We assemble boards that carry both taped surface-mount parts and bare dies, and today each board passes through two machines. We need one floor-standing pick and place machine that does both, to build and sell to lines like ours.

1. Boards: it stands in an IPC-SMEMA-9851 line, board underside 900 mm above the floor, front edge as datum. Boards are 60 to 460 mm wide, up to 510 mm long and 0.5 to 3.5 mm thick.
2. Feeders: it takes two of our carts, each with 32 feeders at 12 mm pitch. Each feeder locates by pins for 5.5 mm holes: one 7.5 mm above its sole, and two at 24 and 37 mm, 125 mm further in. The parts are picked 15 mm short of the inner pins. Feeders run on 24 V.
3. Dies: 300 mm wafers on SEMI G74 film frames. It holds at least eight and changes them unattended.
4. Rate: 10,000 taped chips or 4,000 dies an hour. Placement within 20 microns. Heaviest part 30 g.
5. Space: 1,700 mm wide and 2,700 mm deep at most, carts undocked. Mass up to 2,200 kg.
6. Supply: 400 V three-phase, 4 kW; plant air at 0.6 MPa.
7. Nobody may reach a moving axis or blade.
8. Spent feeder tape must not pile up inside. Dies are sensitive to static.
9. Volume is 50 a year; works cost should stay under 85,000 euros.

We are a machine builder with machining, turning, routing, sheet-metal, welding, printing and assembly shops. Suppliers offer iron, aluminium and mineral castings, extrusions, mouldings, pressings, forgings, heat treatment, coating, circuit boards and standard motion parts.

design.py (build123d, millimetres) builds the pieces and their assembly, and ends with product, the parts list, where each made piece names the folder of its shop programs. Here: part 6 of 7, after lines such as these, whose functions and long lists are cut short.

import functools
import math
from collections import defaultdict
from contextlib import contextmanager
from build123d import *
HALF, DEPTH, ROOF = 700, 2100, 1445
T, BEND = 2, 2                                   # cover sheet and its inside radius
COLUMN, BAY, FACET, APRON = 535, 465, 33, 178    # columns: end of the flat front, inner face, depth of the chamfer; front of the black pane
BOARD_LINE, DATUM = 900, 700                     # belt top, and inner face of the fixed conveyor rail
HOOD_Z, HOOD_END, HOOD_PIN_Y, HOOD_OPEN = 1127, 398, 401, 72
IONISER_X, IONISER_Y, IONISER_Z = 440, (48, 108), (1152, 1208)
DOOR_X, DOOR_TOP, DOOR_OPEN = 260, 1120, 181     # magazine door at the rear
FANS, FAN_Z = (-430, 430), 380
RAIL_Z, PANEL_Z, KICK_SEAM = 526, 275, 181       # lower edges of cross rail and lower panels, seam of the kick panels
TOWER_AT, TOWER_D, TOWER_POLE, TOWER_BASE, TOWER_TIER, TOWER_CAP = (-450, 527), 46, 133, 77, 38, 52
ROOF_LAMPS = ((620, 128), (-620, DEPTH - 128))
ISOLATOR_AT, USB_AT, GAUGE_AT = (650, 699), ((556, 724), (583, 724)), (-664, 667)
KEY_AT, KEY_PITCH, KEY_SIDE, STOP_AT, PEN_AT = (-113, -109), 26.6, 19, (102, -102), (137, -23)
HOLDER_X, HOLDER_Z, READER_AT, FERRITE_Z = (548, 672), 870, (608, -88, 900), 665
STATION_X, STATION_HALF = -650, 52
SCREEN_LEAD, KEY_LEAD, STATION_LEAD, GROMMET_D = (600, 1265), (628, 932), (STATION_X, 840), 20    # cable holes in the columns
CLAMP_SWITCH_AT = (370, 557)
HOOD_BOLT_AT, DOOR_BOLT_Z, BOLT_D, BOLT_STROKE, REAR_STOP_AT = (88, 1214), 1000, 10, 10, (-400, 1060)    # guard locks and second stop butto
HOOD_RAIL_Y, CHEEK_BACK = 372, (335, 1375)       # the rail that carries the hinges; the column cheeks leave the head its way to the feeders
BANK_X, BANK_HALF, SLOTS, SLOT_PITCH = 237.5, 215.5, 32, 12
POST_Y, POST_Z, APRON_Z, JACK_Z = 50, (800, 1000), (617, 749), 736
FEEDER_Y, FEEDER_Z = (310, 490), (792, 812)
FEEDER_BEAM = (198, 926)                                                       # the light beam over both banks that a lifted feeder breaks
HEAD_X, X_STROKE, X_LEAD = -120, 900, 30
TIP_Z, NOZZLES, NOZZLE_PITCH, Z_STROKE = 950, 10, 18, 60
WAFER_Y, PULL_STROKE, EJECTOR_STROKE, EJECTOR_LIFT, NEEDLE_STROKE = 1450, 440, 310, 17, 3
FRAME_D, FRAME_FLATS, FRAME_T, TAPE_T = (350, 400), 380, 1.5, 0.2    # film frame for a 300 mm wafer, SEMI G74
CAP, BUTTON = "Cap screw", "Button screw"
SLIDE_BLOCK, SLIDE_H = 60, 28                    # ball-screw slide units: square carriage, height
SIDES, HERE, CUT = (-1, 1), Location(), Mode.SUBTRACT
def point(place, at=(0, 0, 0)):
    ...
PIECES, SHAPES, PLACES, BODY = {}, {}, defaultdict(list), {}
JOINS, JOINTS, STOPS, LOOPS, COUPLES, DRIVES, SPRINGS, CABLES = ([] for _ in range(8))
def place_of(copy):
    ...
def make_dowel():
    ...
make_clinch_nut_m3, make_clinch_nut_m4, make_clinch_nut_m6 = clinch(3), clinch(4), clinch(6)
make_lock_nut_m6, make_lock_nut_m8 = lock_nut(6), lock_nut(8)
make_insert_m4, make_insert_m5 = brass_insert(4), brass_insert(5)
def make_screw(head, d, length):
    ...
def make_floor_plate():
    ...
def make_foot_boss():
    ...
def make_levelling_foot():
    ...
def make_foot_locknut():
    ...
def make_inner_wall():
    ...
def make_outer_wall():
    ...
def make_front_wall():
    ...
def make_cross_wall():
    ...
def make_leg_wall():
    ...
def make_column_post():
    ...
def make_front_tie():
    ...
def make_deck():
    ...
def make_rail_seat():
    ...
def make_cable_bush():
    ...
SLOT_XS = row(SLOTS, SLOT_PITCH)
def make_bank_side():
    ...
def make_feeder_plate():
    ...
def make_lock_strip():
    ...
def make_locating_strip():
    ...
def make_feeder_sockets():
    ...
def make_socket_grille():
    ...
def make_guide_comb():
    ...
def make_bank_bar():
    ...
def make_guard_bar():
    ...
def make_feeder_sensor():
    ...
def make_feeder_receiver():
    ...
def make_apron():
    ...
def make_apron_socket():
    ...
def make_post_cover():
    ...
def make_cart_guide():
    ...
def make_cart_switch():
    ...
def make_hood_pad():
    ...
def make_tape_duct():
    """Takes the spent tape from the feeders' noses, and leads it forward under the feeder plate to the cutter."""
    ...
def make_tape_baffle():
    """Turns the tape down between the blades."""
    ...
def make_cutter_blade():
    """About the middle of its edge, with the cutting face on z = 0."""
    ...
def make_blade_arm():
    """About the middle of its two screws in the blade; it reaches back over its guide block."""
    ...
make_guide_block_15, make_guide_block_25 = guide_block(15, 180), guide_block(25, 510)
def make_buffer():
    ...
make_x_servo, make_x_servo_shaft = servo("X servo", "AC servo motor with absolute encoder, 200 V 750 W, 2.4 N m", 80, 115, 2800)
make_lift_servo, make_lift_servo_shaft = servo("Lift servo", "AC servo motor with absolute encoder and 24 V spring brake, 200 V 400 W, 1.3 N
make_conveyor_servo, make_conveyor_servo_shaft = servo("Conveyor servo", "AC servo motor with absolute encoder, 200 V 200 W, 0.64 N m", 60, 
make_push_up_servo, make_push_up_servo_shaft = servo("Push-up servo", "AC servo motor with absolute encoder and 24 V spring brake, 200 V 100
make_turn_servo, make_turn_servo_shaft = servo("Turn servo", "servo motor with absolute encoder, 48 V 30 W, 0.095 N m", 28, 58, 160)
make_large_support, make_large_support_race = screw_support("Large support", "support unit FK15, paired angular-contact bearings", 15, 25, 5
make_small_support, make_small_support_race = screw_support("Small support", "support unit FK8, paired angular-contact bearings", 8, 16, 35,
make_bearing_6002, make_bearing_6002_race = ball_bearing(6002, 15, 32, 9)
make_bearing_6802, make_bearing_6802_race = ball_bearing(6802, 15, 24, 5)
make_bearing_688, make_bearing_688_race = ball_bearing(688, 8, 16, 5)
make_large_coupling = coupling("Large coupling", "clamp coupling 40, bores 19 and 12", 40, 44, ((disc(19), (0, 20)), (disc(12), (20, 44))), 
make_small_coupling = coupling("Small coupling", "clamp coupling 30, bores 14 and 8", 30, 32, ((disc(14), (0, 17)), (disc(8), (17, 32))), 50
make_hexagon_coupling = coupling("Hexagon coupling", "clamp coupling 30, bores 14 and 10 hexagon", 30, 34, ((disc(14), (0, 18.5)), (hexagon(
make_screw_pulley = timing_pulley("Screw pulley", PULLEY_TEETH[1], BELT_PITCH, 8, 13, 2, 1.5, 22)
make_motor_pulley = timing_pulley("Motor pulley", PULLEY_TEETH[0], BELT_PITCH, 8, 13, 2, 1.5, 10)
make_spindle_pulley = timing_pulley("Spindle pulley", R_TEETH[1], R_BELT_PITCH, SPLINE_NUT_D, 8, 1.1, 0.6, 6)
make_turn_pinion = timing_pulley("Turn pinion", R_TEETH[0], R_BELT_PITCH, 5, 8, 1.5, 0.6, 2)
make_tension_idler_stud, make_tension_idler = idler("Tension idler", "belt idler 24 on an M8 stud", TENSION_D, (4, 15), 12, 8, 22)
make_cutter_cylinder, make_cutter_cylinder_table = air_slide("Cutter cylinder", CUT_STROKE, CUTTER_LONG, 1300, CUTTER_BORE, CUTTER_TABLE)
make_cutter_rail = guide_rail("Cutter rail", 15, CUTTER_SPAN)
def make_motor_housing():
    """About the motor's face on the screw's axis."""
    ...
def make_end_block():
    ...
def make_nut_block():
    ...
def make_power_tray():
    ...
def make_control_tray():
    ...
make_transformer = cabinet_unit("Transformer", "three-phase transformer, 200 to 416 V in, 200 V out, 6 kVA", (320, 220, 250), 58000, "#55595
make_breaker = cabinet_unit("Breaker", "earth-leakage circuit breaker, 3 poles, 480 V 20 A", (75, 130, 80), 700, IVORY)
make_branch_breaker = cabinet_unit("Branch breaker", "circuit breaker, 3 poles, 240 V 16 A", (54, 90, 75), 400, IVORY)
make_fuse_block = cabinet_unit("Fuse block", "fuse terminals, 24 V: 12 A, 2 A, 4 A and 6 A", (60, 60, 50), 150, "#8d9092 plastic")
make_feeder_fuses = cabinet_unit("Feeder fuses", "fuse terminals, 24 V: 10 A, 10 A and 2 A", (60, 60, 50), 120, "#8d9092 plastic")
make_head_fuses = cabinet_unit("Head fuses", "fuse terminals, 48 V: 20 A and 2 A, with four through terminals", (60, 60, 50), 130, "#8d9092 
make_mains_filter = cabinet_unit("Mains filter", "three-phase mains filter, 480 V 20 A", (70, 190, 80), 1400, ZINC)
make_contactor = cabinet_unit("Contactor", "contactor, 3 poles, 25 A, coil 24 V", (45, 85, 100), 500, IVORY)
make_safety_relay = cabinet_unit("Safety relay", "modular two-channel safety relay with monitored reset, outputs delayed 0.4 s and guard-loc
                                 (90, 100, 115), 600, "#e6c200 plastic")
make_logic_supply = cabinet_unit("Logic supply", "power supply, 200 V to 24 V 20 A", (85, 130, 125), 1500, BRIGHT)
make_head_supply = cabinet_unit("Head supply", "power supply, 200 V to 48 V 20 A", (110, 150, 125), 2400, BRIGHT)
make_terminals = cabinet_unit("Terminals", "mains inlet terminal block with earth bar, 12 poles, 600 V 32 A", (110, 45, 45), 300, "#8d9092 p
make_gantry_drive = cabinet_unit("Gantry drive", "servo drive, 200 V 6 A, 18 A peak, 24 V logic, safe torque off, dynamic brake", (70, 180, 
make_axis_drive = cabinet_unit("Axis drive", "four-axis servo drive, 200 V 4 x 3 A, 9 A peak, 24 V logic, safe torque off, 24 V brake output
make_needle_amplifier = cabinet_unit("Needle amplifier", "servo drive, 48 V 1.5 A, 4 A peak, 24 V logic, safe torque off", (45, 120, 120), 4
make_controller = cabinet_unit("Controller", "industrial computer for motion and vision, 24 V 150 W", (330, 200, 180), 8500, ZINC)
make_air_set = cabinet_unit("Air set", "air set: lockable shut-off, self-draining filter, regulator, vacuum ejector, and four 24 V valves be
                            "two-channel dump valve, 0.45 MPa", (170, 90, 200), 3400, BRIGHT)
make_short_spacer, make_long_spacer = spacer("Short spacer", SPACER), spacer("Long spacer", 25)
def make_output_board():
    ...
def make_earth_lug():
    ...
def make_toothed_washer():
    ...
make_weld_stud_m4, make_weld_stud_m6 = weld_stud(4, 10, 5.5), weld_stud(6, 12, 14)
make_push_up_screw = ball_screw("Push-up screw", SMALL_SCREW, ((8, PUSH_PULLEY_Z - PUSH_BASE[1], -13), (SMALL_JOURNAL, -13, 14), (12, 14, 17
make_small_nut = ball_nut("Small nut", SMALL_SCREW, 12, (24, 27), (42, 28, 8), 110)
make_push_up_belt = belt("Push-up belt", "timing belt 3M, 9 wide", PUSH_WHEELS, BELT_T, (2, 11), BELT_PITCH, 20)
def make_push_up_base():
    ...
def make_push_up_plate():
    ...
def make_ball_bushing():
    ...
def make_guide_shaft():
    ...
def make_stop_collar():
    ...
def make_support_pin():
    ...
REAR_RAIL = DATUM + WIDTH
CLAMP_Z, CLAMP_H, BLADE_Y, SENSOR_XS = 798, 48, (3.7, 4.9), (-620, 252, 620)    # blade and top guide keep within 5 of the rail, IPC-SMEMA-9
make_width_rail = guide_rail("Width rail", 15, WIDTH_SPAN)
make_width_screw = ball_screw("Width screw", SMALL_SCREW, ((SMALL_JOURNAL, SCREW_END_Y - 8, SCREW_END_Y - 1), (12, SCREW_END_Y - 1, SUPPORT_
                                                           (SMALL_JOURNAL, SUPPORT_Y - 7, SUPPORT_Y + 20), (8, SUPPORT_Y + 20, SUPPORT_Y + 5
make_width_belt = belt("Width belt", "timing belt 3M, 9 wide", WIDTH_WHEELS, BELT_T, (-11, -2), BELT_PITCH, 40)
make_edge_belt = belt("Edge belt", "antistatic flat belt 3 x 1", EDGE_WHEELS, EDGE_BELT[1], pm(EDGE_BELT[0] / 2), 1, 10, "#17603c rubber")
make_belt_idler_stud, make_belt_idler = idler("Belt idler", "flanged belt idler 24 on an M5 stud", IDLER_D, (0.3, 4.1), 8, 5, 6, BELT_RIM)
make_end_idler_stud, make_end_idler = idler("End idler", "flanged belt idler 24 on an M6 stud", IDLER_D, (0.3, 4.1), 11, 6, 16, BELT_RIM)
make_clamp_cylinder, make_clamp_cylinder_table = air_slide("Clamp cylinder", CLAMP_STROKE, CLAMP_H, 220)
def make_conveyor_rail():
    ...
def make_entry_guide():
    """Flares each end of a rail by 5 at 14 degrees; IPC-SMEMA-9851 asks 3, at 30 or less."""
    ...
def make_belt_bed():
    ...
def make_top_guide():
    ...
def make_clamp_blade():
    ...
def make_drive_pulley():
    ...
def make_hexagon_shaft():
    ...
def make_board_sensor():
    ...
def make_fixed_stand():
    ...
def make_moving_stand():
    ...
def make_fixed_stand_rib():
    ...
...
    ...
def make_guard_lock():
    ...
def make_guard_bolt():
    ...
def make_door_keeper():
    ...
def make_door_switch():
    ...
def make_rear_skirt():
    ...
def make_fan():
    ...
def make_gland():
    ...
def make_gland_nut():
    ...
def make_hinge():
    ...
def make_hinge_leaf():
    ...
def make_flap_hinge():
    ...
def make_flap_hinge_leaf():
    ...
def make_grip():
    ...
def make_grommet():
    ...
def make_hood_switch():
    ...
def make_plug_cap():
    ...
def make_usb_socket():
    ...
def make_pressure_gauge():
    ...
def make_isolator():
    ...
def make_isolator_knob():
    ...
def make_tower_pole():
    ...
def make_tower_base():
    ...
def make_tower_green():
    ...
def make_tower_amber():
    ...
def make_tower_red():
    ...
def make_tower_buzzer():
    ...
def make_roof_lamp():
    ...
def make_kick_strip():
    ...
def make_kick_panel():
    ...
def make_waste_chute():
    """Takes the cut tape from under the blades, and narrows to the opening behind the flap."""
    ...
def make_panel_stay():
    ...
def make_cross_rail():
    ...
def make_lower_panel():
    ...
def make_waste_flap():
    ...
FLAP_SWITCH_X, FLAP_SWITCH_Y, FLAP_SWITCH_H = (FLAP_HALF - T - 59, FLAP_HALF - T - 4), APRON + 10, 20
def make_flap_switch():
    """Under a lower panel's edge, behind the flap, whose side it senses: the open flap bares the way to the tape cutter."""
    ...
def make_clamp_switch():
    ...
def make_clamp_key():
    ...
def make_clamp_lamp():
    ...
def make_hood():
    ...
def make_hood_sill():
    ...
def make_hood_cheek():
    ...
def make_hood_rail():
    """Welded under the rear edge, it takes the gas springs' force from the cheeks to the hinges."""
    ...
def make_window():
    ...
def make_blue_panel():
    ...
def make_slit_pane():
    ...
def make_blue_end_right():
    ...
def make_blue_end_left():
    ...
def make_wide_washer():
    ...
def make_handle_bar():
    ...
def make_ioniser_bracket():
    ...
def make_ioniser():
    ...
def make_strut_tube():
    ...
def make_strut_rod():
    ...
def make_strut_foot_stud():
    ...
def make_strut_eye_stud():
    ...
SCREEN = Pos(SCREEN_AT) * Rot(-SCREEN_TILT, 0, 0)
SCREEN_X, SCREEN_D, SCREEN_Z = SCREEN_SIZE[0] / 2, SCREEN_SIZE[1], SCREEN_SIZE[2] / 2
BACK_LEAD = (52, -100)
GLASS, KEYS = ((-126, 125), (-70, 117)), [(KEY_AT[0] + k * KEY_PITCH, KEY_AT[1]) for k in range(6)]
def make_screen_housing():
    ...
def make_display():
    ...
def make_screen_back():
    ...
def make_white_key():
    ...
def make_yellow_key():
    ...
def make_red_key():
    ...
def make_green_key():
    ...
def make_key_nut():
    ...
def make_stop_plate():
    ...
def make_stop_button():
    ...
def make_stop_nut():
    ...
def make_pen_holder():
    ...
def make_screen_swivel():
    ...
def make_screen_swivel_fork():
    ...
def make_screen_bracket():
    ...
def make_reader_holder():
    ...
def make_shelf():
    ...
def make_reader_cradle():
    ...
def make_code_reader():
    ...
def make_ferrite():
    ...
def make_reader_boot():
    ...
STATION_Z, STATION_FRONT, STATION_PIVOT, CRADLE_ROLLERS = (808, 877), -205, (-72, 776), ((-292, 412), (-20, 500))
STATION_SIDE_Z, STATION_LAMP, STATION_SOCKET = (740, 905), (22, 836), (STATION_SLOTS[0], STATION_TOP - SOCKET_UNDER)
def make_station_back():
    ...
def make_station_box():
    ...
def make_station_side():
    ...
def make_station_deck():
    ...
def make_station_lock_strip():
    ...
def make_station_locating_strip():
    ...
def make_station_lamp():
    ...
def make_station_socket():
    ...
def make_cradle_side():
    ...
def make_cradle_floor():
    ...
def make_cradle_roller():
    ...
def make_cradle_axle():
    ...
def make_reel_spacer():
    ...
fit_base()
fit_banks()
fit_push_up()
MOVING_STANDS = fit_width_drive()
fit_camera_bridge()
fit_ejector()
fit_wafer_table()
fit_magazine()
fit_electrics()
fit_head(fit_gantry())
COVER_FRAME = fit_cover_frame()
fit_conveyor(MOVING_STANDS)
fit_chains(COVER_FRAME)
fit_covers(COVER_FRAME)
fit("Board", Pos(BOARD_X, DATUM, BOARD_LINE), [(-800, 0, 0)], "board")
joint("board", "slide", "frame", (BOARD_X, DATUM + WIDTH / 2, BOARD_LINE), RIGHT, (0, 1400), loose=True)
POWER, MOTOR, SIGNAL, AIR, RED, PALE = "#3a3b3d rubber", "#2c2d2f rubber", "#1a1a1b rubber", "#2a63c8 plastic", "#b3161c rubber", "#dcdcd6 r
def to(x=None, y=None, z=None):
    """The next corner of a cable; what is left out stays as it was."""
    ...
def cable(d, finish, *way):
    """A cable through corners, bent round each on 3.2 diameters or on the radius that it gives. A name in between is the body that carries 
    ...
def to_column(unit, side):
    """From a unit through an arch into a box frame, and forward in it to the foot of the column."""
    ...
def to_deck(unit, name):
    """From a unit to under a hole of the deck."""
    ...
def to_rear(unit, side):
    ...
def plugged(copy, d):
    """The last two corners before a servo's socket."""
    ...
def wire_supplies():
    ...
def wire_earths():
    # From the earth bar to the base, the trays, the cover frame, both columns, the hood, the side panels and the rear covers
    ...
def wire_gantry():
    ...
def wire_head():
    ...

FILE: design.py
def wire_deck():
    conveyor, wafer, controller, air = "Axis drive-1", "Axis drive-2", "Controller-1", "Air set-1"
    before, end = plugged("Conveyor servo-2", 7)
    cable(7, MOTOR, *to_deck(conveyor, "front right"), to(z=before[2] + 20), to(*before[:2]), end)
    before, end = plugged("Conveyor servo-1", 7)
    cable(7, MOTOR, *to_deck(conveyor, "rear left"), to(z=before[2]), before, end)
    before, end = plugged("Push-up servo-1", 7)
    cable(7, MOTOR, *to_deck(conveyor, "middle"), to(z=660), before, end)
    before, end = plugged("Lift servo-1", 8)
    cable(8, MOTOR, *to_rear(wafer, -1), to(x=-480, y=1760), to(y=2010), to(z=end[2]), to(x=end[0]), end)
    tail = SLIDE_BLOCK / 2 + 125
    for d, unit, way, body, copy, stroke in ((7, wafer, [*to_deck(wafer, "rear right"), to(z=830), to(y=1885)], "frame", "Puller slide-1", PULL_STROKE),
                                             (7, wafer, [*to_rear(wafer, 1), to(y=1810), to(z=620)], "frame", "Ejector slide-1", EJECTOR_STROKE),
                                             (7, wafer, [*to_deck(wafer, "rear right"), to(z=860), to(430, WAFER_Y)], "ejector y", "Ejector slide-2", EJECTOR_STROKE)):
        cable(d, MOTOR, *way, body, *[point(place_of(copy), (stroke + tail + out, 0, 20)) for out in (48, 0)])
    under_table = lambda unit: (*to_deck(unit, "rear left"), to(z=712), to(-180, WAFER_Y + 130), to(-110, WAFER_Y + 130, 790))
    coil = point(place_of("Needle drive-1"), (0, 14, 30))
    cable(4, MOTOR, *under_table("Needle amplifier-1"), "ejector lift", to(-20, WAFER_Y + 130, coil[2]), to(coil[0], WAFER_Y + 60), to(0, WAFER_Y + 14))
    cable(4, AIR, *under_table(air), "ejector lift", to(-20, WAFER_Y + 130, coil[2] + 14), to(coil[0], WAFER_Y + 60), to(0, WAFER_Y + 14))    # vacuum for the dome
    cable(4, AIR, *under_table(air), "ejector x", to(-60, WAFER_Y + 20, 730), to(x=-10))
    cable(4, AIR, *to_deck(air, "middle"), to(z=660), to(-15, DATUM + 5, 700), to(z=CLAMP_Z))
    cable(4, AIR, *to_deck(air, "rear right"), to(z=760), to(330, 1300), to(y=760, z=700), to(x=300), "width", to(y=REAR_RAIL - 60, z=790),
          to(y=REAR_RAIL - 10, z=CLAMP_Z + 8), to(x=35))
    cable(4, SIGNAL, *to_deck(controller, "front left"), to(z=795), to(x=-520), to(y=DATUM + 6), to(x=SENSOR_XS[0]), to(z=852))
    cable(4, SIGNAL, *to_deck(controller, "middle"), to(z=640), to(SENSOR_XS[1], DATUM + 6), to(z=852))
    cable(4, SIGNAL, *to_deck(controller, "front right"), to(z=740), to(y=DATUM + 6), to(z=795), to(x=SENSOR_XS[2]), to(z=852))
    cable(6, SIGNAL, *to_deck(controller, "middle"), to(z=660), to(CAMERA_X, BRIDGE_MIDDLE), to(z=BRIDGE_TOP - 122))
    cable(4, SIGNAL, *to_deck(controller, "middle"), to(z=660), to(0, BRIDGE_Y[1] + 22), to(z=BRIDGE_TOP + 20), to(y=BRIDGE_MIDDLE + 12))
    for s, name in zip(SIDES, ("front left", "front right")):
        cheek = s * (BANK_X + BANK_HALF)
        beside_duct = cheek - s * 10
        for d, finish, unit, low, y, high in ((8, RED, "Feeder fuses-1", 736, 390, 764), (5, SIGNAL, controller, 722, 376, 778)):
            cable(d, finish, *to_deck(unit, name), to(z=low), to(x=beside_duct), to(y=y), to(cheek - s * 16, z=high), to(y=FEEDER_Y[0] + 22))
        cable(4, SIGNAL, *to_deck(controller, name), to(z=710), to(x=beside_duct), to(y=240), to(x=s * CLAMP_SWITCH_AT[0]), to(z=CLAMP_SWITCH_AT[1]), to(y=APRON))
        cable(4, SIGNAL, *to_deck(controller, name), to(z=703), to(x=beside_duct), to(y=260), to(x=s * BANK_X, z=JACK_Z), to(y=APRON + 14))
        port = point(place_of(f"Cutter cylinder-{1 + (s > 0)}"))
        cable(6, AIR, *to_deck(air, name), to(z=645), to(port[0], port[1] + 45, port[2]), port)
        for z in (880, 905):
            cable(4, SIGNAL, *to_deck(controller, name), to(z=z - 6), to(x=cheek - s * 6), to(y=270), to(y=POST_Y - 3.5, z=z), to(x=cheek))
    for s, name in zip(SIDES, ("front left", "front right")):
        cable(4, SIGNAL, *to_deck(controller, name), to(z=886), to(x=s * (BANK_X + BANK_HALF - 12)), to(y=FEEDER_BEAM[0]), to(z=FEEDER_BEAM[1] - 13))
    port, eye = point(place_of("Clamp cylinder-1")), point(place_of("Board sensor-1"), (0, 6, 852))
    cable(4, AIR, *to_deck(air, "rear left"), to(z=port[2]), to(y=port[1]), port)
    cable(4, SIGNAL, *to_deck(controller, "rear left"), to(z=700), to(y=eye[1]), to(x=eye[0]), eye)


def wire_covers():
    controller, relay = "Controller-1", "Safety relay-1"
    for d, finish, unit, dx in ((4, SIGNAL, controller, -9), (4, AIR, "Air set-1", 9)):
        cable(d, finish, *to_column(unit, -1), to(z=GAUGE_AT[1] - 50), to(GAUGE_AT[0] + dx, 130, GAUGE_AT[1]), to(y=28))
    for unit, (x, z), dx in ((controller, STATION_SOCKET, -4.5), ("Feeder fuses-1", STATION_SOCKET, 0), ("station lamp", STATION_LAMP, 4.5)):
        cable(4, SIGNAL, *to_column(unit, -1), to(z=STATION_LEAD[1] - 50), to(STATION_X + dx, 130, STATION_LEAD[1]), to(y=-80), to(STATION_X + x, -160, z),
              to(y=STATION_FRONT))
    for x, z in USB_AT:
        cable(4, SIGNAL, *to_column(controller, 1), to(z=z - 50), to(x, 120, z), to(y=20))
    cable(6, SIGNAL, *to_column("tower", -1), to(z=1411), to(y=480), to(*TOWER_AT), to(z=ROOF + TOWER_POLE))
    cable(4, SIGNAL, *to_column("front lamp", 1), to(z=1330), to(*ROOF_LAMPS[0], 1400), to(z=ROOF))
    cable(4, SIGNAL, *to_rear("rear lamp", -1), to(x=-500, y=1760), to(y=2030), to(z=1410), to(*ROOF_LAMPS[1]), to(z=ROOF))
    for s, name in zip(SIDES, ("left fan", "right fan")):
        cable(4, RED, *to_rear(name, s), to(x=s * FANS[1], y=1740), to(y=2030), to(z=FAN_Z), to(y=DEPTH - T - 25))
    cable(4, SIGNAL, *to_rear(relay, 1), to(y=2045), to(z=900), to(x=DOOR_X + 22), to(y=DEPTH - T - 12))
    cable(4, SIGNAL, *to_column(relay, 1), to(z=1030), to(COLUMN - 6, IONISER_Y[1] + 17), to(z=1135))
    for k, (s, name) in enumerate(zip(SIDES, ("front left", "front right")), 1):
        end = point(place_of(f"Flap switch-{k}"), (sum(FLAP_SWITCH_X) / 2, FLAP_SWITCH_Y + 14, PANEL_Z - FLAP_SWITCH_H / 2))
        cable(4, SIGNAL, *to_deck(relay, name), to(z=696), to(x=s * (BANK_X + BANK_HALF - 8)), to(y=275), to(z=end[2]), to(x=end[0]), end)
    hood_lock, door_lock = [point(place_of(f"Guard lock-{k}"), (87, 0, -18)) for k in (1, 2)]
    cable(6, SIGNAL, *to_column(relay, 1), to(z=1130), to(hood_lock[0], 230), to(z=hood_lock[2]), hood_lock)
    cable(6, SIGNAL, *to_rear(relay, 1), to(y=2030), to(z=door_lock[2] + 45), to(*door_lock[:2]), door_lock)
    cable(4, SIGNAL, *to_rear(relay, 1), to(y=2015), to(-REAR_STOP_AT[0], z=REAR_STOP_AT[1]), to(y=DEPTH - 26))
    middle = sum(IONISER_Y) / 2, sum(IONISER_Z) / 2
    cable(5, SIGNAL, *to_column("ioniser", -1), to(z=1030), to(x=-485), to(y=CHEEK_BACK[0] - 15), to(z=1396), to(y=HOOD_PIN_Y), "hood", to(x=-460), to(y=220),
          to(-485, middle[0], 1280), to(z=middle[1]), to(x=-IONISER_X))
    on_screen = lambda x, y, z: point(SCREEN, (x, y, z))
    (x, z), (bx, bz) = SCREEN_LEAD, BACK_LEAD

    def into_screen(dx, dz):
        return "screen", on_screen(bx + dx, SCREEN_D + 32, bz + dz), on_screen(bx + dx, 16, bz + dz)

    for d, unit, dx, dz, end in ((5, controller, 0, 3.5, (bx, 16, GLASS[1][0] - 6)), (4, relay, 3.5, -2.5, (STOP_AT[0] - 11, 16, STOP_AT[1]))):
        slack = to(y=-26), to(x - 50, z=z - 45), "screen", on_screen(bx - 40, SCREEN_D + 42, bz + dz - 10)
        cable(d, SIGNAL, *to_column(unit, 1), to(z=z - 60), to(x + dx, 100, z + dz), *slack, *into_screen(dx, dz), on_screen(*end))
    behind_shelf = to(KEY_LEAD[0], 100, KEY_LEAD[1]), to(y=-16), to(x=645, z=1010), to(x=662, z=1110), to(x=655, z=1160)
    cable(5, PALE, *to_column(controller, 1), to(z=KEY_LEAD[1] - 60), *behind_shelf, *into_screen(-3.5, -2.5), on_screen(KEYS[-1][0] + 8, 16, KEY_AT[1]))
    beside_it = to(KEY_LEAD[0] - 4.6, 100, KEY_LEAD[1]), to(y=-12), to(x=636, z=1010), to(x=650, z=1110), to(x=644, z=1160)
    cable(3, PALE, *to_column(relay, 1), to(z=KEY_LEAD[1] - 60), *beside_it, *into_screen(0, -5.5), on_screen(bx - 12, 20, KEY_AT[1] + 16),
          on_screen(KEYS[1][0], 20, KEY_AT[1] + 20), on_screen(KEYS[1][0], 20, KEY_AT[1] + 8))    # the second white key resets the safety relay
    for (left, z), (right, _) in zip(KEYS, KEYS[1:]):
        cable(4, SIGNAL, "screen", on_screen(left + 8, 16, z), on_screen(right - 8, 16, z))
    (x, y, z), (ux, uz) = READER_AT, USB_AT[1]
    cable(4, PALE, (x, y, z - 126), to(z=FERRITE_Z), to(z=FERRITE_Z - 22), to(x - 3, y + 8, 625), to(ux, y + 30, 625), to(z=uz), to(y=9))


DRIVE_UNITS = ("Gantry drive-1", "Gantry drive-2", "Gantry drive-3", "Axis drive-1", "Axis drive-2", "Needle amplifier-1")
wire_supplies()
wire_earths()
wire_gantry()
wire_head()
wire_deck()
wire_covers()


TO_DIE = TAPE_Z + TAPE_T + 0.5 - TIP_Z


def over_slot(nozzle):
    """Where the head stands when this nozzle is over the ninth slot of the right bank."""
    return BANK_X + SLOT_XS[8] - SPINDLE_XS[nozzle - 1] - HEAD_X


if __name__ == "__main__":
    assembly = Compound(children=[
        place_of("Floor plate-1") * make_floor_plate(),  # Floor plate-1
        *[at * make_foot_boss() for at in PLACES["Foot boss"]],  # Foot boss
        place_of("Front wall-1") * make_front_wall(),  # Front wall-1
        *[at * make_cross_wall() for at in PLACES["Cross wall"]],  # Cross wall
        *[at * make_leg_wall() for at in PLACES["Leg wall"]],  # Leg wall
        place_of("Front tie-1") * make_front_tie(),  # Front tie-1
        *[at * make_column_post() for at in PLACES["Column post"]],  # Column post
        *[at * make_inner_wall() for at in PLACES["Inner wall"]],  # Inner wall
        place_of("Deck-1") * make_deck(),  # Deck-1
        *[at * make_outer_wall() for at in PLACES["Outer wall"]],  # Outer wall
        *[at * make_rail_seat() for at in PLACES["Rail seat"]],  # Rail seat
        *[at * make_cable_bush() for at in PLACES["Cable bush"]],  # Cable bush
        *[at * make_levelling_foot() for at in PLACES["Levelling foot"]],  # Levelling foot
        *[at * make_foot_locknut() for at in PLACES["Foot locknut"]],  # Foot locknut
        *[at * make_cutter_cylinder() for at in PLACES["Cutter cylinder"]],  # Cutter cylinder
        *[at * make_cutter_cylinder_table() for at in PLACES["Cutter cylinder table"]],  # Cutter cylinder table
        *[at * make_cutter_rail() for at in PLACES["Cutter rail"]],  # Cutter rail
        *[at * make_blade_arm() for at in PLACES["Blade arm"]],  # Blade arm
        *[at * make_cutter_blade() for at in PLACES["Cutter blade"]],  # Cutter blade
        *[at * make_dowel() for at in PLACES["Dowel"]],  # Dowel
        *[at * make_feeder_plate() for at in PLACES["Feeder plate"]],  # Feeder plate
        *[at * make_lock_strip() for at in PLACES["Lock strip"]],  # Lock strip
        *[at * make_locating_strip() for at in PLACES["Locating strip"]],  # Locating strip
        *[at * make_feeder_sockets() for at in PLACES["Feeder sockets"]],  # Feeder sockets
        *[at * make_socket_grille() for at in PLACES["Socket grille"]],  # Socket grille
        *[at * make_bank_side() for at in PLACES["Bank side"]],  # Bank side
        *[at * make_tape_baffle() for at in PLACES["Tape baffle"]],  # Tape baffle
        *[at * make_bank_bar() for at in PLACES["Bank bar"]],  # Bank bar
        *[at * make_tape_duct() for at in PLACES["Tape duct"]],  # Tape duct
        *[at * make_guide_comb() for at in PLACES["Guide comb"]],  # Guide comb
        *[at * make_guard_bar() for at in PLACES["Guard bar"]],  # Guard bar
        *[at * make_cart_guide() for at in PLACES["Cart guide"]],  # Cart guide
        *[at * make_cart_switch() for at in PLACES["Cart switch"]],  # Cart switch
        *[at * make_hood_pad() for at in PLACES["Hood pad"]],  # Hood pad
        place_of("Feeder sensor-1") * make_feeder_sensor(),  # Feeder sensor-1
        place_of("Feeder receiver-1") * make_feeder_receiver(),  # Feeder receiver-1
        *[at * make_apron() for at in PLACES["Apron"]],  # Apron
        *[at * make_apron_socket() for at in PLACES["Apron socket"]],  # Apron socket
        place_of("Post cover-1") * make_post_cover(),  # Post cover-1
        place_of("Push-up base-1") * make_push_up_base(),  # Push-up base-1
        place_of("Push-up servo-1") * make_push_up_servo(),  # Push-up servo-1
        place_of("Push-up servo shaft-1") * make_push_up_servo_shaft(),  # Push-up servo shaft-1
        *[at * make_small_support() for at in PLACES["Small support"]],  # Small support
        *[at * make_small_support_race() for at in PLACES["Small support race"]],  # Small support race
        *[at * make_ball_bushing() for at in PLACES["Ball bushing"]],  # Ball bushing
        *[at * make_guide_shaft() for at in PLACES["Guide shaft"]],  # Guide shaft
        *[at * make_stop_collar() for at in PLACES["Stop collar"]],  # Stop collar
        place_of("Push-up plate-1") * make_push_up_plate(),  # Push-up plate-1
        *[at * make_push_up_screw() for at in PLACES["Push-up screw"]],  # Push-up screw
        *[at * make_small_nut() for at in PLACES["Small nut"]],  # Small nut
        *[at * make_screw_pulley() for at in PLACES["Screw pulley"]],  # Screw pulley
        place_of("Motor pulley-1") * make_motor_pulley(),  # Motor pulley-1
        *[at * make_tension_idler_stud() for at in PLACES["Tension idler stud"]],  # Tension idler stud
        *[at * make_tension_idler() for at in PLACES["Tension idler"]],  # Tension idler
        *[at * make_lock_nut_m8() for at in PLACES["Lock nut M8"]],  # Lock nut M8
        place_of("Push-up belt-1") * make_push_up_belt(),  # Push-up belt-1
        *[at * make_support_pin() for at in PLACES["Support pin"]],  # Support pin
        *[at * make_width_rail() for at in PLACES["Width rail"]],  # Width rail
        *[at * make_guide_block_15() for at in PLACES["Guide block 15"]],  # Guide block 15
        *[at * make_buffer() for at in PLACES["Buffer"]],  # Buffer
        *[at * make_moving_stand() for at in PLACES["Moving stand"]],  # Moving stand
        *[at * make_moving_stand_rib() for at in PLACES["Moving stand rib"]],  # Moving stand rib
        *[at * make_screw_end_stand() for at in PLACES["Screw end stand"]],  # Screw end stand
        *[at * make_bearing_688() for at in PLACES["Bearing 688"]],  # Bearing 688
        *[at * make_bearing_688_race() for at in PLACES["Bearing 688 race"]],  # Bearing 688 race
        *[at * make_width_screw() for at in PLACES["Width screw"]],  # Width screw
        *[at * make_support_stand() for at in PLACES["Support stand"]],  # Support stand
        place_of("Tension stand-1") * make_tension_stand(),  # Tension stand-1
        place_of("Width belt-1") * make_width_belt(),  # Width belt-1
        place_of("Small coupling-1") * make_small_coupling(),  # Small coupling-1
        place_of("Width motor stand-1") * make_width_motor_stand(),  # Width motor stand-1
        *[at * make_conveyor_servo() for at in PLACES["Conveyor servo"]],  # Conveyor servo
        *[at * make_conveyor_servo_shaft() for at in PLACES["Conveyor servo shaft"]],  # Conveyor servo shaft
        place_of("Camera bridge-1") * make_camera_bridge(),  # Camera bridge-1
        *[at * make_bridge_web() for at in PLACES["Bridge web"]],  # Bridge web
        place_of("Reject tray-1") * make_reject_tray(),  # Reject tray-1
        place_of("Upward camera-1") * make_upward_camera(),  # Upward camera-1
        place_of("Load cell-1") * make_load_cell(),  # Load cell-1
        *[at * make_changer_post() for at in PLACES["Changer post"]],  # Changer post
        place_of("Changer plate-1") * make_changer_plate(),  # Changer plate-1
        *[at * make_wide_nozzle() for at in PLACES["Wide nozzle"]],  # Wide nozzle
        *[at * make_keeper_spacer() for at in PLACES["Keeper spacer"]],  # Keeper spacer
        place_of("Changer keeper-1") * make_changer_keeper(),  # Changer keeper-1
        *[at * make_ejector_slide() for at in PLACES["Ejector slide"]],  # Ejector slide
        *[at * make_ejector_slide_carriage() for at in PLACES["Ejector slide carriage"]],  # Ejector slide carriage
        place_of("Ejector rail-1") * make_ejector_rail(),  # Ejector rail-1
        place_of("Ejector bridge-1") * make_ejector_bridge(),  # Ejector bridge-1

        place_of("Ejector adapter-1") * make_ejector_adapter(),  # Ejector adapter-1
        place_of("Ejector cylinder-1") * make_ejector_cylinder(),  # Ejector cylinder-1
        place_of("Ejector cylinder table-1") * make_ejector_cylinder_table(),  # Ejector cylinder table-1
        place_of("Needle drive-1") * make_needle_drive(),  # Needle drive-1
        place_of("Needle collet-1") * make_needle_collet(),  # Needle collet-1
        place_of("Needle-1") * make_needle(),  # Needle-1
        place_of("Ejector dome-1") * make_ejector_dome(),  # Ejector dome-1
        place_of("Pallet stop-1") * make_pallet_stop(),  # Pallet stop-1
        *[at * make_board_sensor() for at in PLACES["Board sensor"]],  # Board sensor
        *[at * make_table_side() for at in PLACES["Table side"]],  # Table side
        *[at * make_table_guide() for at in PLACES["Table guide"]],  # Table guide
        place_of("Puller slide-1") * make_puller_slide(),  # Puller slide-1
        place_of("Puller slide carriage-1") * make_puller_slide_carriage(),  # Puller slide carriage-1
        place_of("Puller hook-1") * make_puller_hook(),  # Puller hook-1
        *[at * make_pallet() for at in PLACES["Pallet"]],  # Pallet
        *[at * make_wafer() for at in PLACES["Wafer"]],  # Wafer
        *[at * make_expander_ring() for at in PLACES["Expander ring"]],  # Expander ring
        place_of("Clamp shelf-1") * make_clamp_shelf(),  # Clamp shelf-1
        *[at * make_clamp_cylinder() for at in PLACES["Clamp cylinder"]],  # Clamp cylinder
        *[at * make_clamp_cylinder_table() for at in PLACES["Clamp cylinder table"]],  # Clamp cylinder table
        place_of("Clamp nose-1") * make_clamp_nose(),  # Clamp nose-1
        place_of("Lift column-1") * make_lift_column(),  # Lift column-1
        place_of("Lift foot-1") * make_lift_foot(),  # Lift foot-1
        *[at * make_lift_rail() for at in PLACES["Lift rail"]],  # Lift rail
        *[at * make_motor_housing() for at in PLACES["Motor housing"]],  # Motor housing
        *[at * make_large_support() for at in PLACES["Large support"]],  # Large support
        *[at * make_large_support_race() for at in PLACES["Large support race"]],  # Large support race
        *[at * make_large_coupling() for at in PLACES["Large coupling"]],  # Large coupling
        place_of("Lift screw-1") * make_lift_screw(),  # Lift screw-1
        place_of("Lift nut-1") * make_lift_nut(),  # Lift nut-1
        *[at * make_nut_block() for at in PLACES["Nut block"]],  # Nut block
        place_of("Lift servo-1") * make_lift_servo(),  # Lift servo-1
        place_of("Lift servo shaft-1") * make_lift_servo_shaft(),  # Lift servo shaft-1
        *[at * make_end_block() for at in PLACES["End block"]],  # End block
        *[at * make_bearing_6002() for at in PLACES["Bearing 6002"]],  # Bearing 6002
        *[at * make_bearing_6002_race() for at in PLACES["Bearing 6002 race"]],  # Bearing 6002 race
        place_of("Lift carriage-1") * make_lift_carriage(),  # Lift carriage-1
        *[at * make_lift_fork() for at in PLACES["Lift fork"]],  # Lift fork
        *[at * make_magazine_deck() for at in PLACES["Magazine deck"]],  # Magazine deck
        *[at * make_magazine_side() for at in PLACES["Magazine side"]],  # Magazine side
        *[at * make_pallet_detent() for at in PLACES["Pallet detent"]],  # Pallet detent
        *[at * make_toothed_washer() for at in PLACES["Toothed washer"]],  # Toothed washer
        *[at * make_earth_lug() for at in PLACES["Earth lug"]],  # Earth lug
        place_of("Power tray-1") * make_power_tray(),  # Power tray-1
        *[at * make_clinch_nut_m6() for at in PLACES["Clinch nut M6"]],  # Clinch nut M6
        place_of("Terminals-1") * make_terminals(),  # Terminals-1
        place_of("Breaker-1") * make_breaker(),  # Breaker-1
        place_of("Mains filter-1") * make_mains_filter(),  # Mains filter-1
        place_of("Transformer-1") * make_transformer(),  # Transformer-1
        *[at * make_contactor() for at in PLACES["Contactor"]],  # Contactor
        place_of("Safety relay-1") * make_safety_relay(),  # Safety relay-1
        *[at * make_logic_supply() for at in PLACES["Logic supply"]],  # Logic supply
        place_of("Head supply-1") * make_head_supply(),  # Head supply-1
        place_of("Branch breaker-1") * make_branch_breaker(),  # Branch breaker-1
        place_of("Fuse block-1") * make_fuse_block(),  # Fuse block-1
        place_of("Feeder fuses-1") * make_feeder_fuses(),  # Feeder fuses-1
        place_of("Control tray-1") * make_control_tray(),  # Control tray-1
        *[at * make_gantry_drive() for at in PLACES["Gantry drive"]],  # Gantry drive
        place_of("Head fuses-1") * make_head_fuses(),  # Head fuses-1
        place_of("Needle amplifier-1") * make_needle_amplifier(),  # Needle amplifier-1
        *[at * make_axis_drive() for at in PLACES["Axis drive"]],  # Axis drive
        place_of("Controller-1") * make_controller(),  # Controller-1
        place_of("Air set-1") * make_air_set(),  # Air set-1
        *[at * make_short_spacer() for at in PLACES["Short spacer"]],  # Short spacer
        place_of("Output board-1") * make_output_board(),  # Output board-1
        *[at * make_y_rail() for at in PLACES["Y rail"]],  # Y rail
        *[at * make_guide_block_25() for at in PLACES["Guide block 25"]],  # Guide block 25
        *[at * make_magnet_track() for at in PLACES["Magnet track"]],  # Magnet track
        *[at * make_y_coil() for at in PLACES["Y coil"]],  # Y coil
        *[at * make_stop_block() for at in PLACES["Stop block"]],  # Stop block
        *[at * make_shock_absorber() for at in PLACES["Shock absorber"]],  # Shock absorber
        *[at * make_absorber_nut() for at in PLACES["Absorber nut"]],  # Absorber nut
        *[at * make_y_scale() for at in PLACES["Y scale"]],  # Y scale
        *[at * make_read_head() for at in PLACES["Read head"]],  # Read head
        place_of("Beam-1") * make_beam(),  # Beam-1
        *[at * make_x_rail() for at in PLACES["X rail"]],  # X rail
        *[at * make_saddle() for at in PLACES["Saddle"]],  # Saddle
        *[at * make_buffer_block() for at in PLACES["Buffer block"]],  # Buffer block
        *[at * make_head_buffer() for at in PLACES["Head buffer"]],  # Head buffer
        place_of("X screw-1") * make_x_screw(),  # X screw-1
        place_of("X nut-1") * make_x_nut(),  # X nut-1
        place_of("X servo-1") * make_x_servo(),  # X servo-1
        place_of("X servo shaft-1") * make_x_servo_shaft(),  # X servo shaft-1
        place_of("X carriage-1") * make_x_carriage(),  # X carriage-1
        place_of("Spindle block-1") * make_spindle_block(),  # Spindle block-1
        *[at * make_spindle_bearing() for at in PLACES["Spindle bearing"]],  # Spindle bearing
        *[at * make_spindle_race() for at in PLACES["Spindle race"]],  # Spindle race
        *[at * make_spline_nut() for at in PLACES["Spline nut"]],  # Spline nut
        *[at * make_spline_shaft() for at in PLACES["Spline shaft"]],  # Spline shaft
        *[at * make_spindle_pulley() for at in PLACES["Spindle pulley"]],  # Spindle pulley
        *[at * make_turn_idler_stud() for at in PLACES["Turn idler stud"]],  # Turn idler stud
        *[at * make_turn_idler() for at in PLACES["Turn idler"]],  # Turn idler
        place_of("Guide plate-1") * make_guide_plate(),  # Guide plate-1
        *[at * make_spindle_bush() for at in PLACES["Spindle bush"]],  # Spindle bush
        place_of("Head plate-1") * make_head_plate(),  # Head plate-1
        *[at * make_motor_shelf() for at in PLACES["Motor shelf"]],  # Motor shelf
        *[at * make_turn_servo() for at in PLACES["Turn servo"]],  # Turn servo
        *[at * make_turn_servo_shaft() for at in PLACES["Turn servo shaft"]],  # Turn servo shaft
        *[at * make_turn_pinion() for at in PLACES["Turn pinion"]],  # Turn pinion
        *[at * make_belt_shim() for at in PLACES["Belt shim"]],  # Belt shim
        *[at * make_turn_belt() for at in PLACES["Turn belt"]],  # Turn belt
        *[at * make_return_spring() for at in PLACES["Return spring"]],  # Return spring
        *[at * make_swivel() for at in PLACES["Swivel"]],  # Swivel
        *[at * make_swivel_rotor() for at in PLACES["Swivel rotor"]],  # Swivel rotor
        *[at * make_lift_motor() for at in PLACES["Lift motor"]],  # Lift motor
        *[at * make_lift_motor_slider() for at in PLACES["Lift motor slider"]],  # Lift motor slider
        *[at * make_nozzle_holder() for at in PLACES["Nozzle holder"]],  # Nozzle holder
        *[at * make_nozzle_clip() for at in PLACES["Nozzle clip"]],  # Nozzle clip
        *[at * make_nozzle() for at in PLACES["Nozzle"]],  # Nozzle
        place_of("Scan stage-1") * make_scan_stage(),  # Scan stage-1
        place_of("Scan stage slider-1") * make_scan_stage_slider(),  # Scan stage slider-1
        place_of("Scan camera-1") * make_scan_camera(),  # Scan camera-1
        place_of("Camera plate-1") * make_camera_plate(),  # Camera plate-1
        place_of("Focus stage-1") * make_focus_stage(),  # Focus stage-1
        place_of("Focus stage slider-1") * make_focus_stage_slider(),  # Focus stage slider-1
        place_of("Fiducial camera-1") * make_fiducial_camera(),  # Fiducial camera-1
        place_of("Height sensor-1") * make_height_sensor(),  # Height sensor-1
        place_of("Valve board-1") * make_valve_board(),  # Valve board-1
        *[at * make_long_spacer() for at in PLACES["Long spacer"]],  # Long spacer
        place_of("Board shield-1") * make_board_shield(),  # Board shield-1
        place_of("Manifold-1") * make_manifold(),  # Manifold-1
        place_of("Gallery plug-1") * make_gallery_plug(),  # Gallery plug-1
        place_of("Hose cartridge-1") * make_hose_cartridge(),  # Hose cartridge-1
        *[at * make_hose_fitting() for at in PLACES["Hose fitting"]],  # Hose fitting
        place_of("Valve bank-1") * make_valve_bank(),  # Valve bank-1
        place_of("Head cover-1") * make_head_cover(),  # Head cover-1
        *[at * make_head_cheek() for at in PLACES["Head cheek"]],  # Head cheek
        place_of("Head drive-1") * make_head_drive(),  # Head drive-1
        place_of("Chain arm-1") * make_chain_arm(),  # Chain arm-1
        *[at * make_sill_rail() for at in PLACES["Sill rail"]],  # Sill rail
        *[at * make_lower_post() for at in PLACES["Lower post"]],  # Lower post
        *[at * make_waist_rail() for at in PLACES["Waist rail"]],  # Waist rail
        *[at * make_upper_post() for at in PLACES["Upper post"]],  # Upper post
        *[at * make_top_rail() for at in PLACES["Top rail"]],  # Top rail
        *[at * make_roof_rail() for at in PLACES["Roof rail"]],  # Roof rail
        *[at * make_frame_shim() for at in PLACES["Frame shim"]],  # Frame shim
        *[at * make_weld_stud_m6() for at in PLACES["Weld stud M6"]],  # Weld stud M6
        *[at * make_lock_nut_m6() for at in PLACES["Lock nut M6"]],  # Lock nut M6
        *[at * make_fixed_stand() for at in PLACES["Fixed stand"]],  # Fixed stand
        *[at * make_fixed_stand_rib() for at in PLACES["Fixed stand rib"]],  # Fixed stand rib
        *[at * make_conveyor_rail() for at in PLACES["Conveyor rail"]],  # Conveyor rail
        *[at * make_belt_bed() for at in PLACES["Belt bed"]],  # Belt bed
        *[at * make_top_guide() for at in PLACES["Top guide"]],  # Top guide
        *[at * make_entry_guide() for at in PLACES["Entry guide"]],  # Entry guide
        *[at * make_bearing_6802() for at in PLACES["Bearing 6802"]],  # Bearing 6802
        *[at * make_bearing_6802_race() for at in PLACES["Bearing 6802 race"]],  # Bearing 6802 race
        *[at * make_drive_pulley() for at in PLACES["Drive pulley"]],  # Drive pulley
        *[at * make_end_idler_stud() for at in PLACES["End idler stud"]],  # End idler stud
        *[at * make_end_idler() for at in PLACES["End idler"]],  # End idler
        *[at * make_belt_idler_stud() for at in PLACES["Belt idler stud"]],  # Belt idler stud
        *[at * make_belt_idler() for at in PLACES["Belt idler"]],  # Belt idler
        *[at * make_edge_belt() for at in PLACES["Edge belt"]],  # Edge belt
        *[at * make_clamp_blade() for at in PLACES["Clamp blade"]],  # Clamp blade
        place_of("Shaft stand-1") * make_shaft_stand(),  # Shaft stand-1
        place_of("Hexagon coupling-1") * make_hexagon_coupling(),  # Hexagon coupling-1
        place_of("Hexagon shaft-1") * make_hexagon_shaft(),  # Hexagon shaft-1
        place_of("Belt motor stand-1") * make_belt_motor_stand(),  # Belt motor stand-1
        place_of("X trough-1") * make_x_trough(),  # X trough-1
        place_of("Chain post-1") * make_chain_post(),  # Chain post-1
        place_of("Y trough-1") * make_y_trough(),  # Y trough-1
        place_of("X chain-1") * make_x_chain(),  # X chain-1
        place_of("X chain end-1") * make_x_chain_end(),  # X chain end-1
        place_of("Y chain-1") * make_y_chain(),  # Y chain-1
        place_of("Y chain end-1") * make_y_chain_end(),  # Y chain end-1
        *[at * make_clinch_nut_m4() for at in PLACES["Clinch nut M4"]],  # Clinch nut M4
        place_of("Kick strip-1") * make_kick_strip(),  # Kick strip-1
        place_of("Kick panel-1") * make_kick_panel(),  # Kick panel-1
        place_of("Panel stay-1") * make_panel_stay(),  # Panel stay-1
        place_of("Cross rail-1") * make_cross_rail(),  # Cross rail-1
        *[at * make_clamp_switch() for at in PLACES["Clamp switch"]],  # Clamp switch
        *[at * make_clamp_lamp() for at in PLACES["Clamp lamp"]],  # Clamp lamp
        *[at * make_clamp_key() for at in PLACES["Clamp key"]],  # Clamp key
        *[at * make_waste_chute() for at in PLACES["Waste chute"]],  # Waste chute
        *[at * make_lower_panel() for at in PLACES["Lower panel"]],  # Lower panel
        *[at * make_flap_switch() for at in PLACES["Flap switch"]],  # Flap switch
        *[at * make_grip() for at in PLACES["Grip"]],  # Grip
        *[at * make_waste_flap() for at in PLACES["Waste flap"]],  # Waste flap
        *[at * make_flap_hinge() for at in PLACES["Flap hinge"]],  # Flap hinge
        *[at * make_flap_hinge_leaf() for at in PLACES["Flap hinge leaf"]],  # Flap hinge leaf
        *[at * make_clinch_nut_m3() for at in PLACES["Clinch nut M3"]],  # Clinch nut M3
        place_of("Lower side left-1") * make_lower_side_left(),  # Lower side left-1
        place_of("Slot panel left-1") * make_slot_panel_left(),  # Slot panel left-1
        *[at * make_slot_mask() for at in PLACES["Slot mask"]],  # Slot mask
        *[at * make_lower_column() for at in PLACES["Lower column"]],  # Lower column
        place_of("Lower side right-1") * make_lower_side_right(),  # Lower side right-1
        place_of("Slot panel right-1") * make_slot_panel_right(),  # Slot panel right-1
        place_of("Upper column left-1") * make_upper_column_left(),  # Upper column left-1
        *[at * make_corner_side() for at in PLACES["Corner side"]],  # Corner side
        *[at * make_column_cheek() for at in PLACES["Column cheek"]],  # Column cheek
        *[at * make_plug_cap() for at in PLACES["Plug cap"]],  # Plug cap
        place_of("Upper column right-1") * make_upper_column_right(),  # Upper column right-1
        *[at * make_roof_lamp() for at in PLACES["Roof lamp"]],  # Roof lamp
        *[at * make_grommet() for at in PLACES["Grommet"]],  # Grommet
        place_of("Hood switch-1") * make_hood_switch(),  # Hood switch-1
        *[at * make_guard_lock() for at in PLACES["Guard lock"]],  # Guard lock
        *[at * make_guard_bolt() for at in PLACES["Guard bolt"]],  # Guard bolt
        *[at * make_usb_socket() for at in PLACES["USB socket"]],  # USB socket
        place_of("Pressure gauge-1") * make_pressure_gauge(),  # Pressure gauge-1
        place_of("Isolator-1") * make_isolator(),  # Isolator-1
        place_of("Isolator knob-1") * make_isolator_knob(),  # Isolator knob-1
        place_of("Rear skirt-1") * make_rear_skirt(),  # Rear skirt-1
        *[at * make_fan() for at in PLACES["Fan"]],  # Fan
        *[at * make_gland() for at in PLACES["Gland"]],  # Gland
        *[at * make_gland_nut() for at in PLACES["Gland nut"]],  # Gland nut
        place_of("Rear cover-1") * make_rear_cover(),  # Rear cover-1
        place_of("Door switch-1") * make_door_switch(),  # Door switch-1
        *[at * make_stop_plate() for at in PLACES["Stop plate"]],  # Stop plate
        *[at * make_stop_button() for at in PLACES["Stop button"]],  # Stop button
        *[at * make_stop_nut() for at in PLACES["Stop nut"]],  # Stop nut
        place_of("Rear door-1") * make_rear_door(),  # Rear door-1
        *[at * make_weld_stud_m4() for at in PLACES["Weld stud M4"]],  # Weld stud M4
        place_of("Door pane-1") * make_door_pane(),  # Door pane-1
        *[at * make_pane_washer() for at in PLACES["Pane washer"]],  # Pane washer
        *[at * make_pane_nut() for at in PLACES["Pane nut"]],  # Pane nut
        place_of("Door keeper-1") * make_door_keeper(),  # Door keeper-1
        *[at * make_hinge() for at in PLACES["Hinge"]],  # Hinge
        *[at * make_hinge_leaf() for at in PLACES["Hinge leaf"]],  # Hinge leaf
        place_of("Hood-1") * make_hood(),  # Hood-1
        place_of("Hood sill-1") * make_hood_sill(),  # Hood sill-1
        *[at * make_hood_cheek() for at in PLACES["Hood cheek"]],  # Hood cheek
        place_of("Hood rail-1") * make_hood_rail(),  # Hood rail-1
        place_of("Window-1") * make_window(),  # Window-1
        place_of("Handle bar-1") * make_handle_bar(),  # Handle bar-1
        place_of("Blue end left-1") * make_blue_end_left(),  # Blue end left-1
        place_of("Blue end right-1") * make_blue_end_right(),  # Blue end right-1
        *[at * make_wide_washer() for at in PLACES["Wide washer"]],  # Wide washer
        *[at * make_insert_m5() for at in PLACES["Insert M5"]],  # Insert M5
        place_of("Blue panel-1") * make_blue_panel(),  # Blue panel-1
        place_of("Slit pane-1") * make_slit_pane(),  # Slit pane-1
        place_of("Ioniser-1") * make_ioniser(),  # Ioniser-1
        *[at * make_ioniser_bracket() for at in PLACES["Ioniser bracket"]],  # Ioniser bracket
        *[at * make_strut_tube() for at in PLACES["Strut tube"]],  # Strut tube
        *[at * make_strut_rod() for at in PLACES["Strut rod"]],  # Strut rod
        *[at * make_strut_foot_stud() for at in PLACES["Strut foot stud"]],  # Strut foot stud
        *[at * make_strut_eye_stud() for at in PLACES["Strut eye stud"]],  # Strut eye stud
        place_of("Roof-1") * make_roof(),  # Roof-1
        place_of("Tower pole-1") * make_tower_pole(),  # Tower pole-1
        place_of("Tower base-1") * make_tower_base(),  # Tower base-1
        place_of("Tower green-1") * make_tower_green(),  # Tower green-1
        place_of("Tower amber-1") * make_tower_amber(),  # Tower amber-1
        place_of("Tower red-1") * make_tower_red(),  # Tower red-1
        place_of("Tower buzzer-1") * make_tower_buzzer(),  # Tower buzzer-1
        place_of("Screen housing-1") * make_screen_housing(),  # Screen housing-1
        *[at * make_white_key() for at in PLACES["White key"]],  # White key
        *[at * make_key_nut() for at in PLACES["Key nut"]],  # Key nut
        place_of("Yellow key-1") * make_yellow_key(),  # Yellow key-1
        place_of("Red key-1") * make_red_key(),  # Red key-1
        place_of("Green key-1") * make_green_key(),  # Green key-1
        place_of("Pen holder-1") * make_pen_holder(),  # Pen holder-1
        place_of("Display-1") * make_display(),  # Display-1
        place_of("Screen back-1") * make_screen_back(),  # Screen back-1
        place_of("Screen swivel-1") * make_screen_swivel(),  # Screen swivel-1
        place_of("Screen swivel fork-1") * make_screen_swivel_fork(),  # Screen swivel fork-1
        place_of("Screen bracket-1") * make_screen_bracket(),  # Screen bracket-1
        place_of("Reader holder-1") * make_reader_holder(),  # Reader holder-1
        place_of("Shelf-1") * make_shelf(),  # Shelf-1
        place_of("Reader cradle-1") * make_reader_cradle(),  # Reader cradle-1
        *[at * make_insert_m4() for at in PLACES["Insert M4"]],  # Insert M4
        place_of("Code reader-1") * make_code_reader(),  # Code reader-1
        place_of("Reader boot-1") * make_reader_boot(),  # Reader boot-1
        place_of("Ferrite-1") * make_ferrite(),  # Ferrite-1
        place_of("Station back-1") * make_station_back(),  # Station back-1
        place_of("Station box-1") * make_station_box(),  # Station box-1
        place_of("Station side-1") * make_station_side(),  # Station side-1
        place_of("Station deck-1") * make_station_deck(),  # Station deck-1
        place_of("Station lock strip-1") * make_station_lock_strip(),  # Station lock strip-1
        place_of("Station locating strip-1") * make_station_locating_strip(),  # Station locating strip-1
        place_of("Station lamp-1") * make_station_lamp(),  # Station lamp-1
        place_of("Station socket-1") * make_station_socket(),  # Station socket-1
        place_of("Cradle axle-1") * make_cradle_axle(),  # Cradle axle-1
        *[at * make_reel_spacer() for at in PLACES["Reel spacer"]],  # Reel spacer
        place_of("Cradle floor-1") * make_cradle_floor(),  # Cradle floor-1
        *[at * make_cradle_side() for at in PLACES["Cradle side"]],  # Cradle side
        *[at * make_cradle_roller() for at in PLACES["Cradle roller"]],  # Cradle roller
        place_of("Board-1") * make_board(),  # Board-1
        *[at * make_screw(BUTTON, 3, 6) for at in PLACES["Button screw M3x6"]],  # Button screw M3x6
        *[at * make_screw(BUTTON, 3, 8) for at in PLACES["Button screw M3x8"]],  # Button screw M3x8
        *[at * make_screw(BUTTON, 3, 12) for at in PLACES["Button screw M3x12"]],  # Button screw M3x12
        *[at * make_screw(BUTTON, 4, 6) for at in PLACES["Button screw M4x6"]],  # Button screw M4x6
        *[at * make_screw(BUTTON, 4, 8) for at in PLACES["Button screw M4x8"]],  # Button screw M4x8
        *[at * make_screw(BUTTON, 4, 10) for at in PLACES["Button screw M4x10"]],  # Button screw M4x10
        *[at * make_screw(BUTTON, 4, 12) for at in PLACES["Button screw M4x12"]],  # Button screw M4x12
        *[at * make_screw(BUTTON, 5, 12) for at in PLACES["Button screw M5x12"]],  # Button screw M5x12
        *[at * make_screw(BUTTON, 5, 20) for at in PLACES["Button screw M5x20"]],  # Button screw M5x20
        *[at * make_screw(CAP, 2.5, 8) for at in PLACES["Cap screw M2.5x8"]],  # Cap screw M2.5x8
        *[at * make_screw(CAP, 3, 5) for at in PLACES["Cap screw M3x5"]],  # Cap screw M3x5
        *[at * make_screw(CAP, 3, 10) for at in PLACES["Cap screw M3x10"]],  # Cap screw M3x10
        *[at * make_screw(CAP, 3, 12) for at in PLACES["Cap screw M3x12"]],  # Cap screw M3x12
        *[at * make_screw(CAP, 3, 16) for at in PLACES["Cap screw M3x16"]],  # Cap screw M3x16
        *[at * make_screw(CAP, 3, 20) for at in PLACES["Cap screw M3x20"]],  # Cap screw M3x20
        *[at * make_screw(CAP, 3, 35) for at in PLACES["Cap screw M3x35"]],  # Cap screw M3x35
        *[at * make_screw(CAP, 3, 50) for at in PLACES["Cap screw M3x50"]],  # Cap screw M3x50
        *[at * make_screw(CAP, 4, 6) for at in PLACES["Cap screw M4x6"]],  # Cap screw M4x6
        *[at * make_screw(CAP, 4, 8) for at in PLACES["Cap screw M4x8"]],  # Cap screw M4x8
        *[at * make_screw(CAP, 4, 10) for at in PLACES["Cap screw M4x10"]],  # Cap screw M4x10
        *[at * make_screw(CAP, 4, 12) for at in PLACES["Cap screw M4x12"]],  # Cap screw M4x12
        *[at * make_screw(CAP, 4, 16) for at in PLACES["Cap screw M4x16"]],  # Cap screw M4x16
        *[at * make_screw(CAP, 4, 20) for at in PLACES["Cap screw M4x20"]],  # Cap screw M4x20
        *[at * make_screw(CAP, 4, 30) for at in PLACES["Cap screw M4x30"]],  # Cap screw M4x30
        *[at * make_screw(CAP, 5, 10) for at in PLACES["Cap screw M5x10"]],  # Cap screw M5x10
        *[at * make_screw(CAP, 5, 12) for at in PLACES["Cap screw M5x12"]],  # Cap screw M5x12
        *[at * make_screw(CAP, 5, 16) for at in PLACES["Cap screw M5x16"]],  # Cap screw M5x16
        *[at * make_screw(CAP, 5, 20) for at in PLACES["Cap screw M5x20"]],  # Cap screw M5x20
        *[at * make_screw(CAP, 5, 25) for at in PLACES["Cap screw M5x25"]],  # Cap screw M5x25
        *[at * make_screw(CAP, 6, 8) for at in PLACES["Cap screw M6x8"]],  # Cap screw M6x8
        *[at * make_screw(CAP, 6, 12) for at in PLACES["Cap screw M6x12"]],  # Cap screw M6x12
        *[at * make_screw(CAP, 6, 16) for at in PLACES["Cap screw M6x16"]],  # Cap screw M6x16
        *[at * make_screw(CAP, 6, 20) for at in PLACES["Cap screw M6x20"]],  # Cap screw M6x20
        *[at * make_screw(CAP, 6, 25) for at in PLACES["Cap screw M6x25"]],  # Cap screw M6x25
        *[at * make_screw(CAP, 6, 35) for at in PLACES["Cap screw M6x35"]],  # Cap screw M6x35
        *[at * make_screw(CAP, 8, 20) for at in PLACES["Cap screw M8x20"]],  # Cap screw M8x20
        *[at * make_screw(CAP, 8, 35) for at in PLACES["Cap screw M8x35"]],  # Cap screw M8x35
        *[at * make_screw(CAP, 8, 80) for at in PLACES["Cap screw M8x80"]],  # Cap screw M8x80
    ])

    product = {
        "name": "Hybrid placer for taped parts and bare dies",
        "yearly": 50,

        "pieces": PIECES,
        "bodies": {body: [copy for copy in BODY if BODY[copy] == body] for body in ["frame", *[j["moves"] for j in JOINTS]]},
        "joins": JOINS,
        "joints": JOINTS,
        "stops": STOPS,
        "loops": LOOPS,
        "couples": COUPLES,
        "drives": DRIVES,
        "springs": SPRINGS,
        "tolerances": {"together": [["Head plate", "X carriage"], ["Bank side", "Feeder plate"]]},    # their dowel holes are reamed through both
        # Supply rails
        #   400 V, three phases, 20 A: inlet gland, terminals with the earth bar, isolator, earth-leakage breaker, filter, transformer
        #   200 V, from the transformer through the 16 A branch breaker: both 24 V supplies; behind two contactors the gantry drives, the axis drives and the 48 V supply
        #   48 V, 20 A, through the head fuses: the head drive (20 A), the needle amplifier (2 A)
        #   24 V, 20 A, through the fuse block: controller with display, cameras and valve board (8.2 A, fused 12), safety relay with the guard locks (1 A, fused 2),
        #     output board (1.5 A, fused 4), the drives' logic and the two brakes (3.8 A, fused 6); so the encoders keep their place while the contactors are open
        #   24 V, 20 A, through the feeder fuses: each bank (32 feeders at 0.1 A and five that index at 1 A, fused 10, 8 mm), the set-up station (fused 2, 4 mm)
        #   5 V: made on each board, and in each drive for its encoders, which are absolute: no axis has to seek a home
        #   Air, 0.45 MPa: inlet gland, air set; from it to the gauge and to the head's manifold, where each nozzle has its ejector and blow-off; by the dump valve
        #     and four valves to the board clamps, the pallet clamp, the tape cutters, and the ejector lift together with the dome's vacuum
        # Loads, with their driver or input and their cable (a motor's cable carries its encoder and brake as well)
        #   Y coils and read heads: gantry drives 1 and 2, 18 A peak, 8 and 4.5 mm, through the Y chain.  X servo: gantry drive 3, 8 mm, through the Y chain
        #   Ten lifts, two turn servos, scan and focus stages: the head drive on the head, 4 A peak each, 3 and 4 mm. Through both chains it takes a 10 mm cable
        #     (48 V and earth on 2.5 mm2, torque off) and an 8 mm cable from the controller (bus, cameras, sensors, 24 V).  Ten valves: valve board, 40 mA each
        #   Belt, width and push-up servos, with the brake: axis drive 1, 9 A peak, 7 mm.  Magazine servo and brake, puller, ejector x and y: axis drive 2, 7 and 8 mm
        #   Needle coil: needle amplifier, 4 mm.  Board and pallet sensors, load cell, upward camera, feeder bus, feeder sensor and its receiver, cart and clamp switches,
        #     apron sockets, gauge: controller.  Dump valve: safety relay, 5 mm
        #   Tower, roof lamps, station lamp, fans, ioniser, air valves: output board, 0.5 A at most each.  Display, keys, USB sockets, reader: controller
        # Stop circuit, category 1
        #   Both stop buttons, the hood, door and flap switches and the contacts of both guard locks: the two channels of the safety relay
        #   At once it drops the dump valve, so that cutters, clamps and ejector lift spring back, and tells the controller, which brakes all axes (the beam from
        #     1.5 m/s in 0.05 s and 34 mm); 0.4 s later it takes the torque off every drive and drops both contactors, the gantry drives short their motors and
        #     the brakes close. Only then does it draw the bolts of hood and door
        #   The second white key resets it, on a cable of its own
        "cables": CABLES,
        # The rated load is lifted with the wide nozzles from the changer; the fine ones that are fitted take chips and dies to 1 g
        "tools": [{"on": f"Nozzle holder-{k}", "at": point(HEAD, (x, 0, 0)), "payload_kg": 0.03} for k, x in enumerate(SPINDLE_XS, 1)],
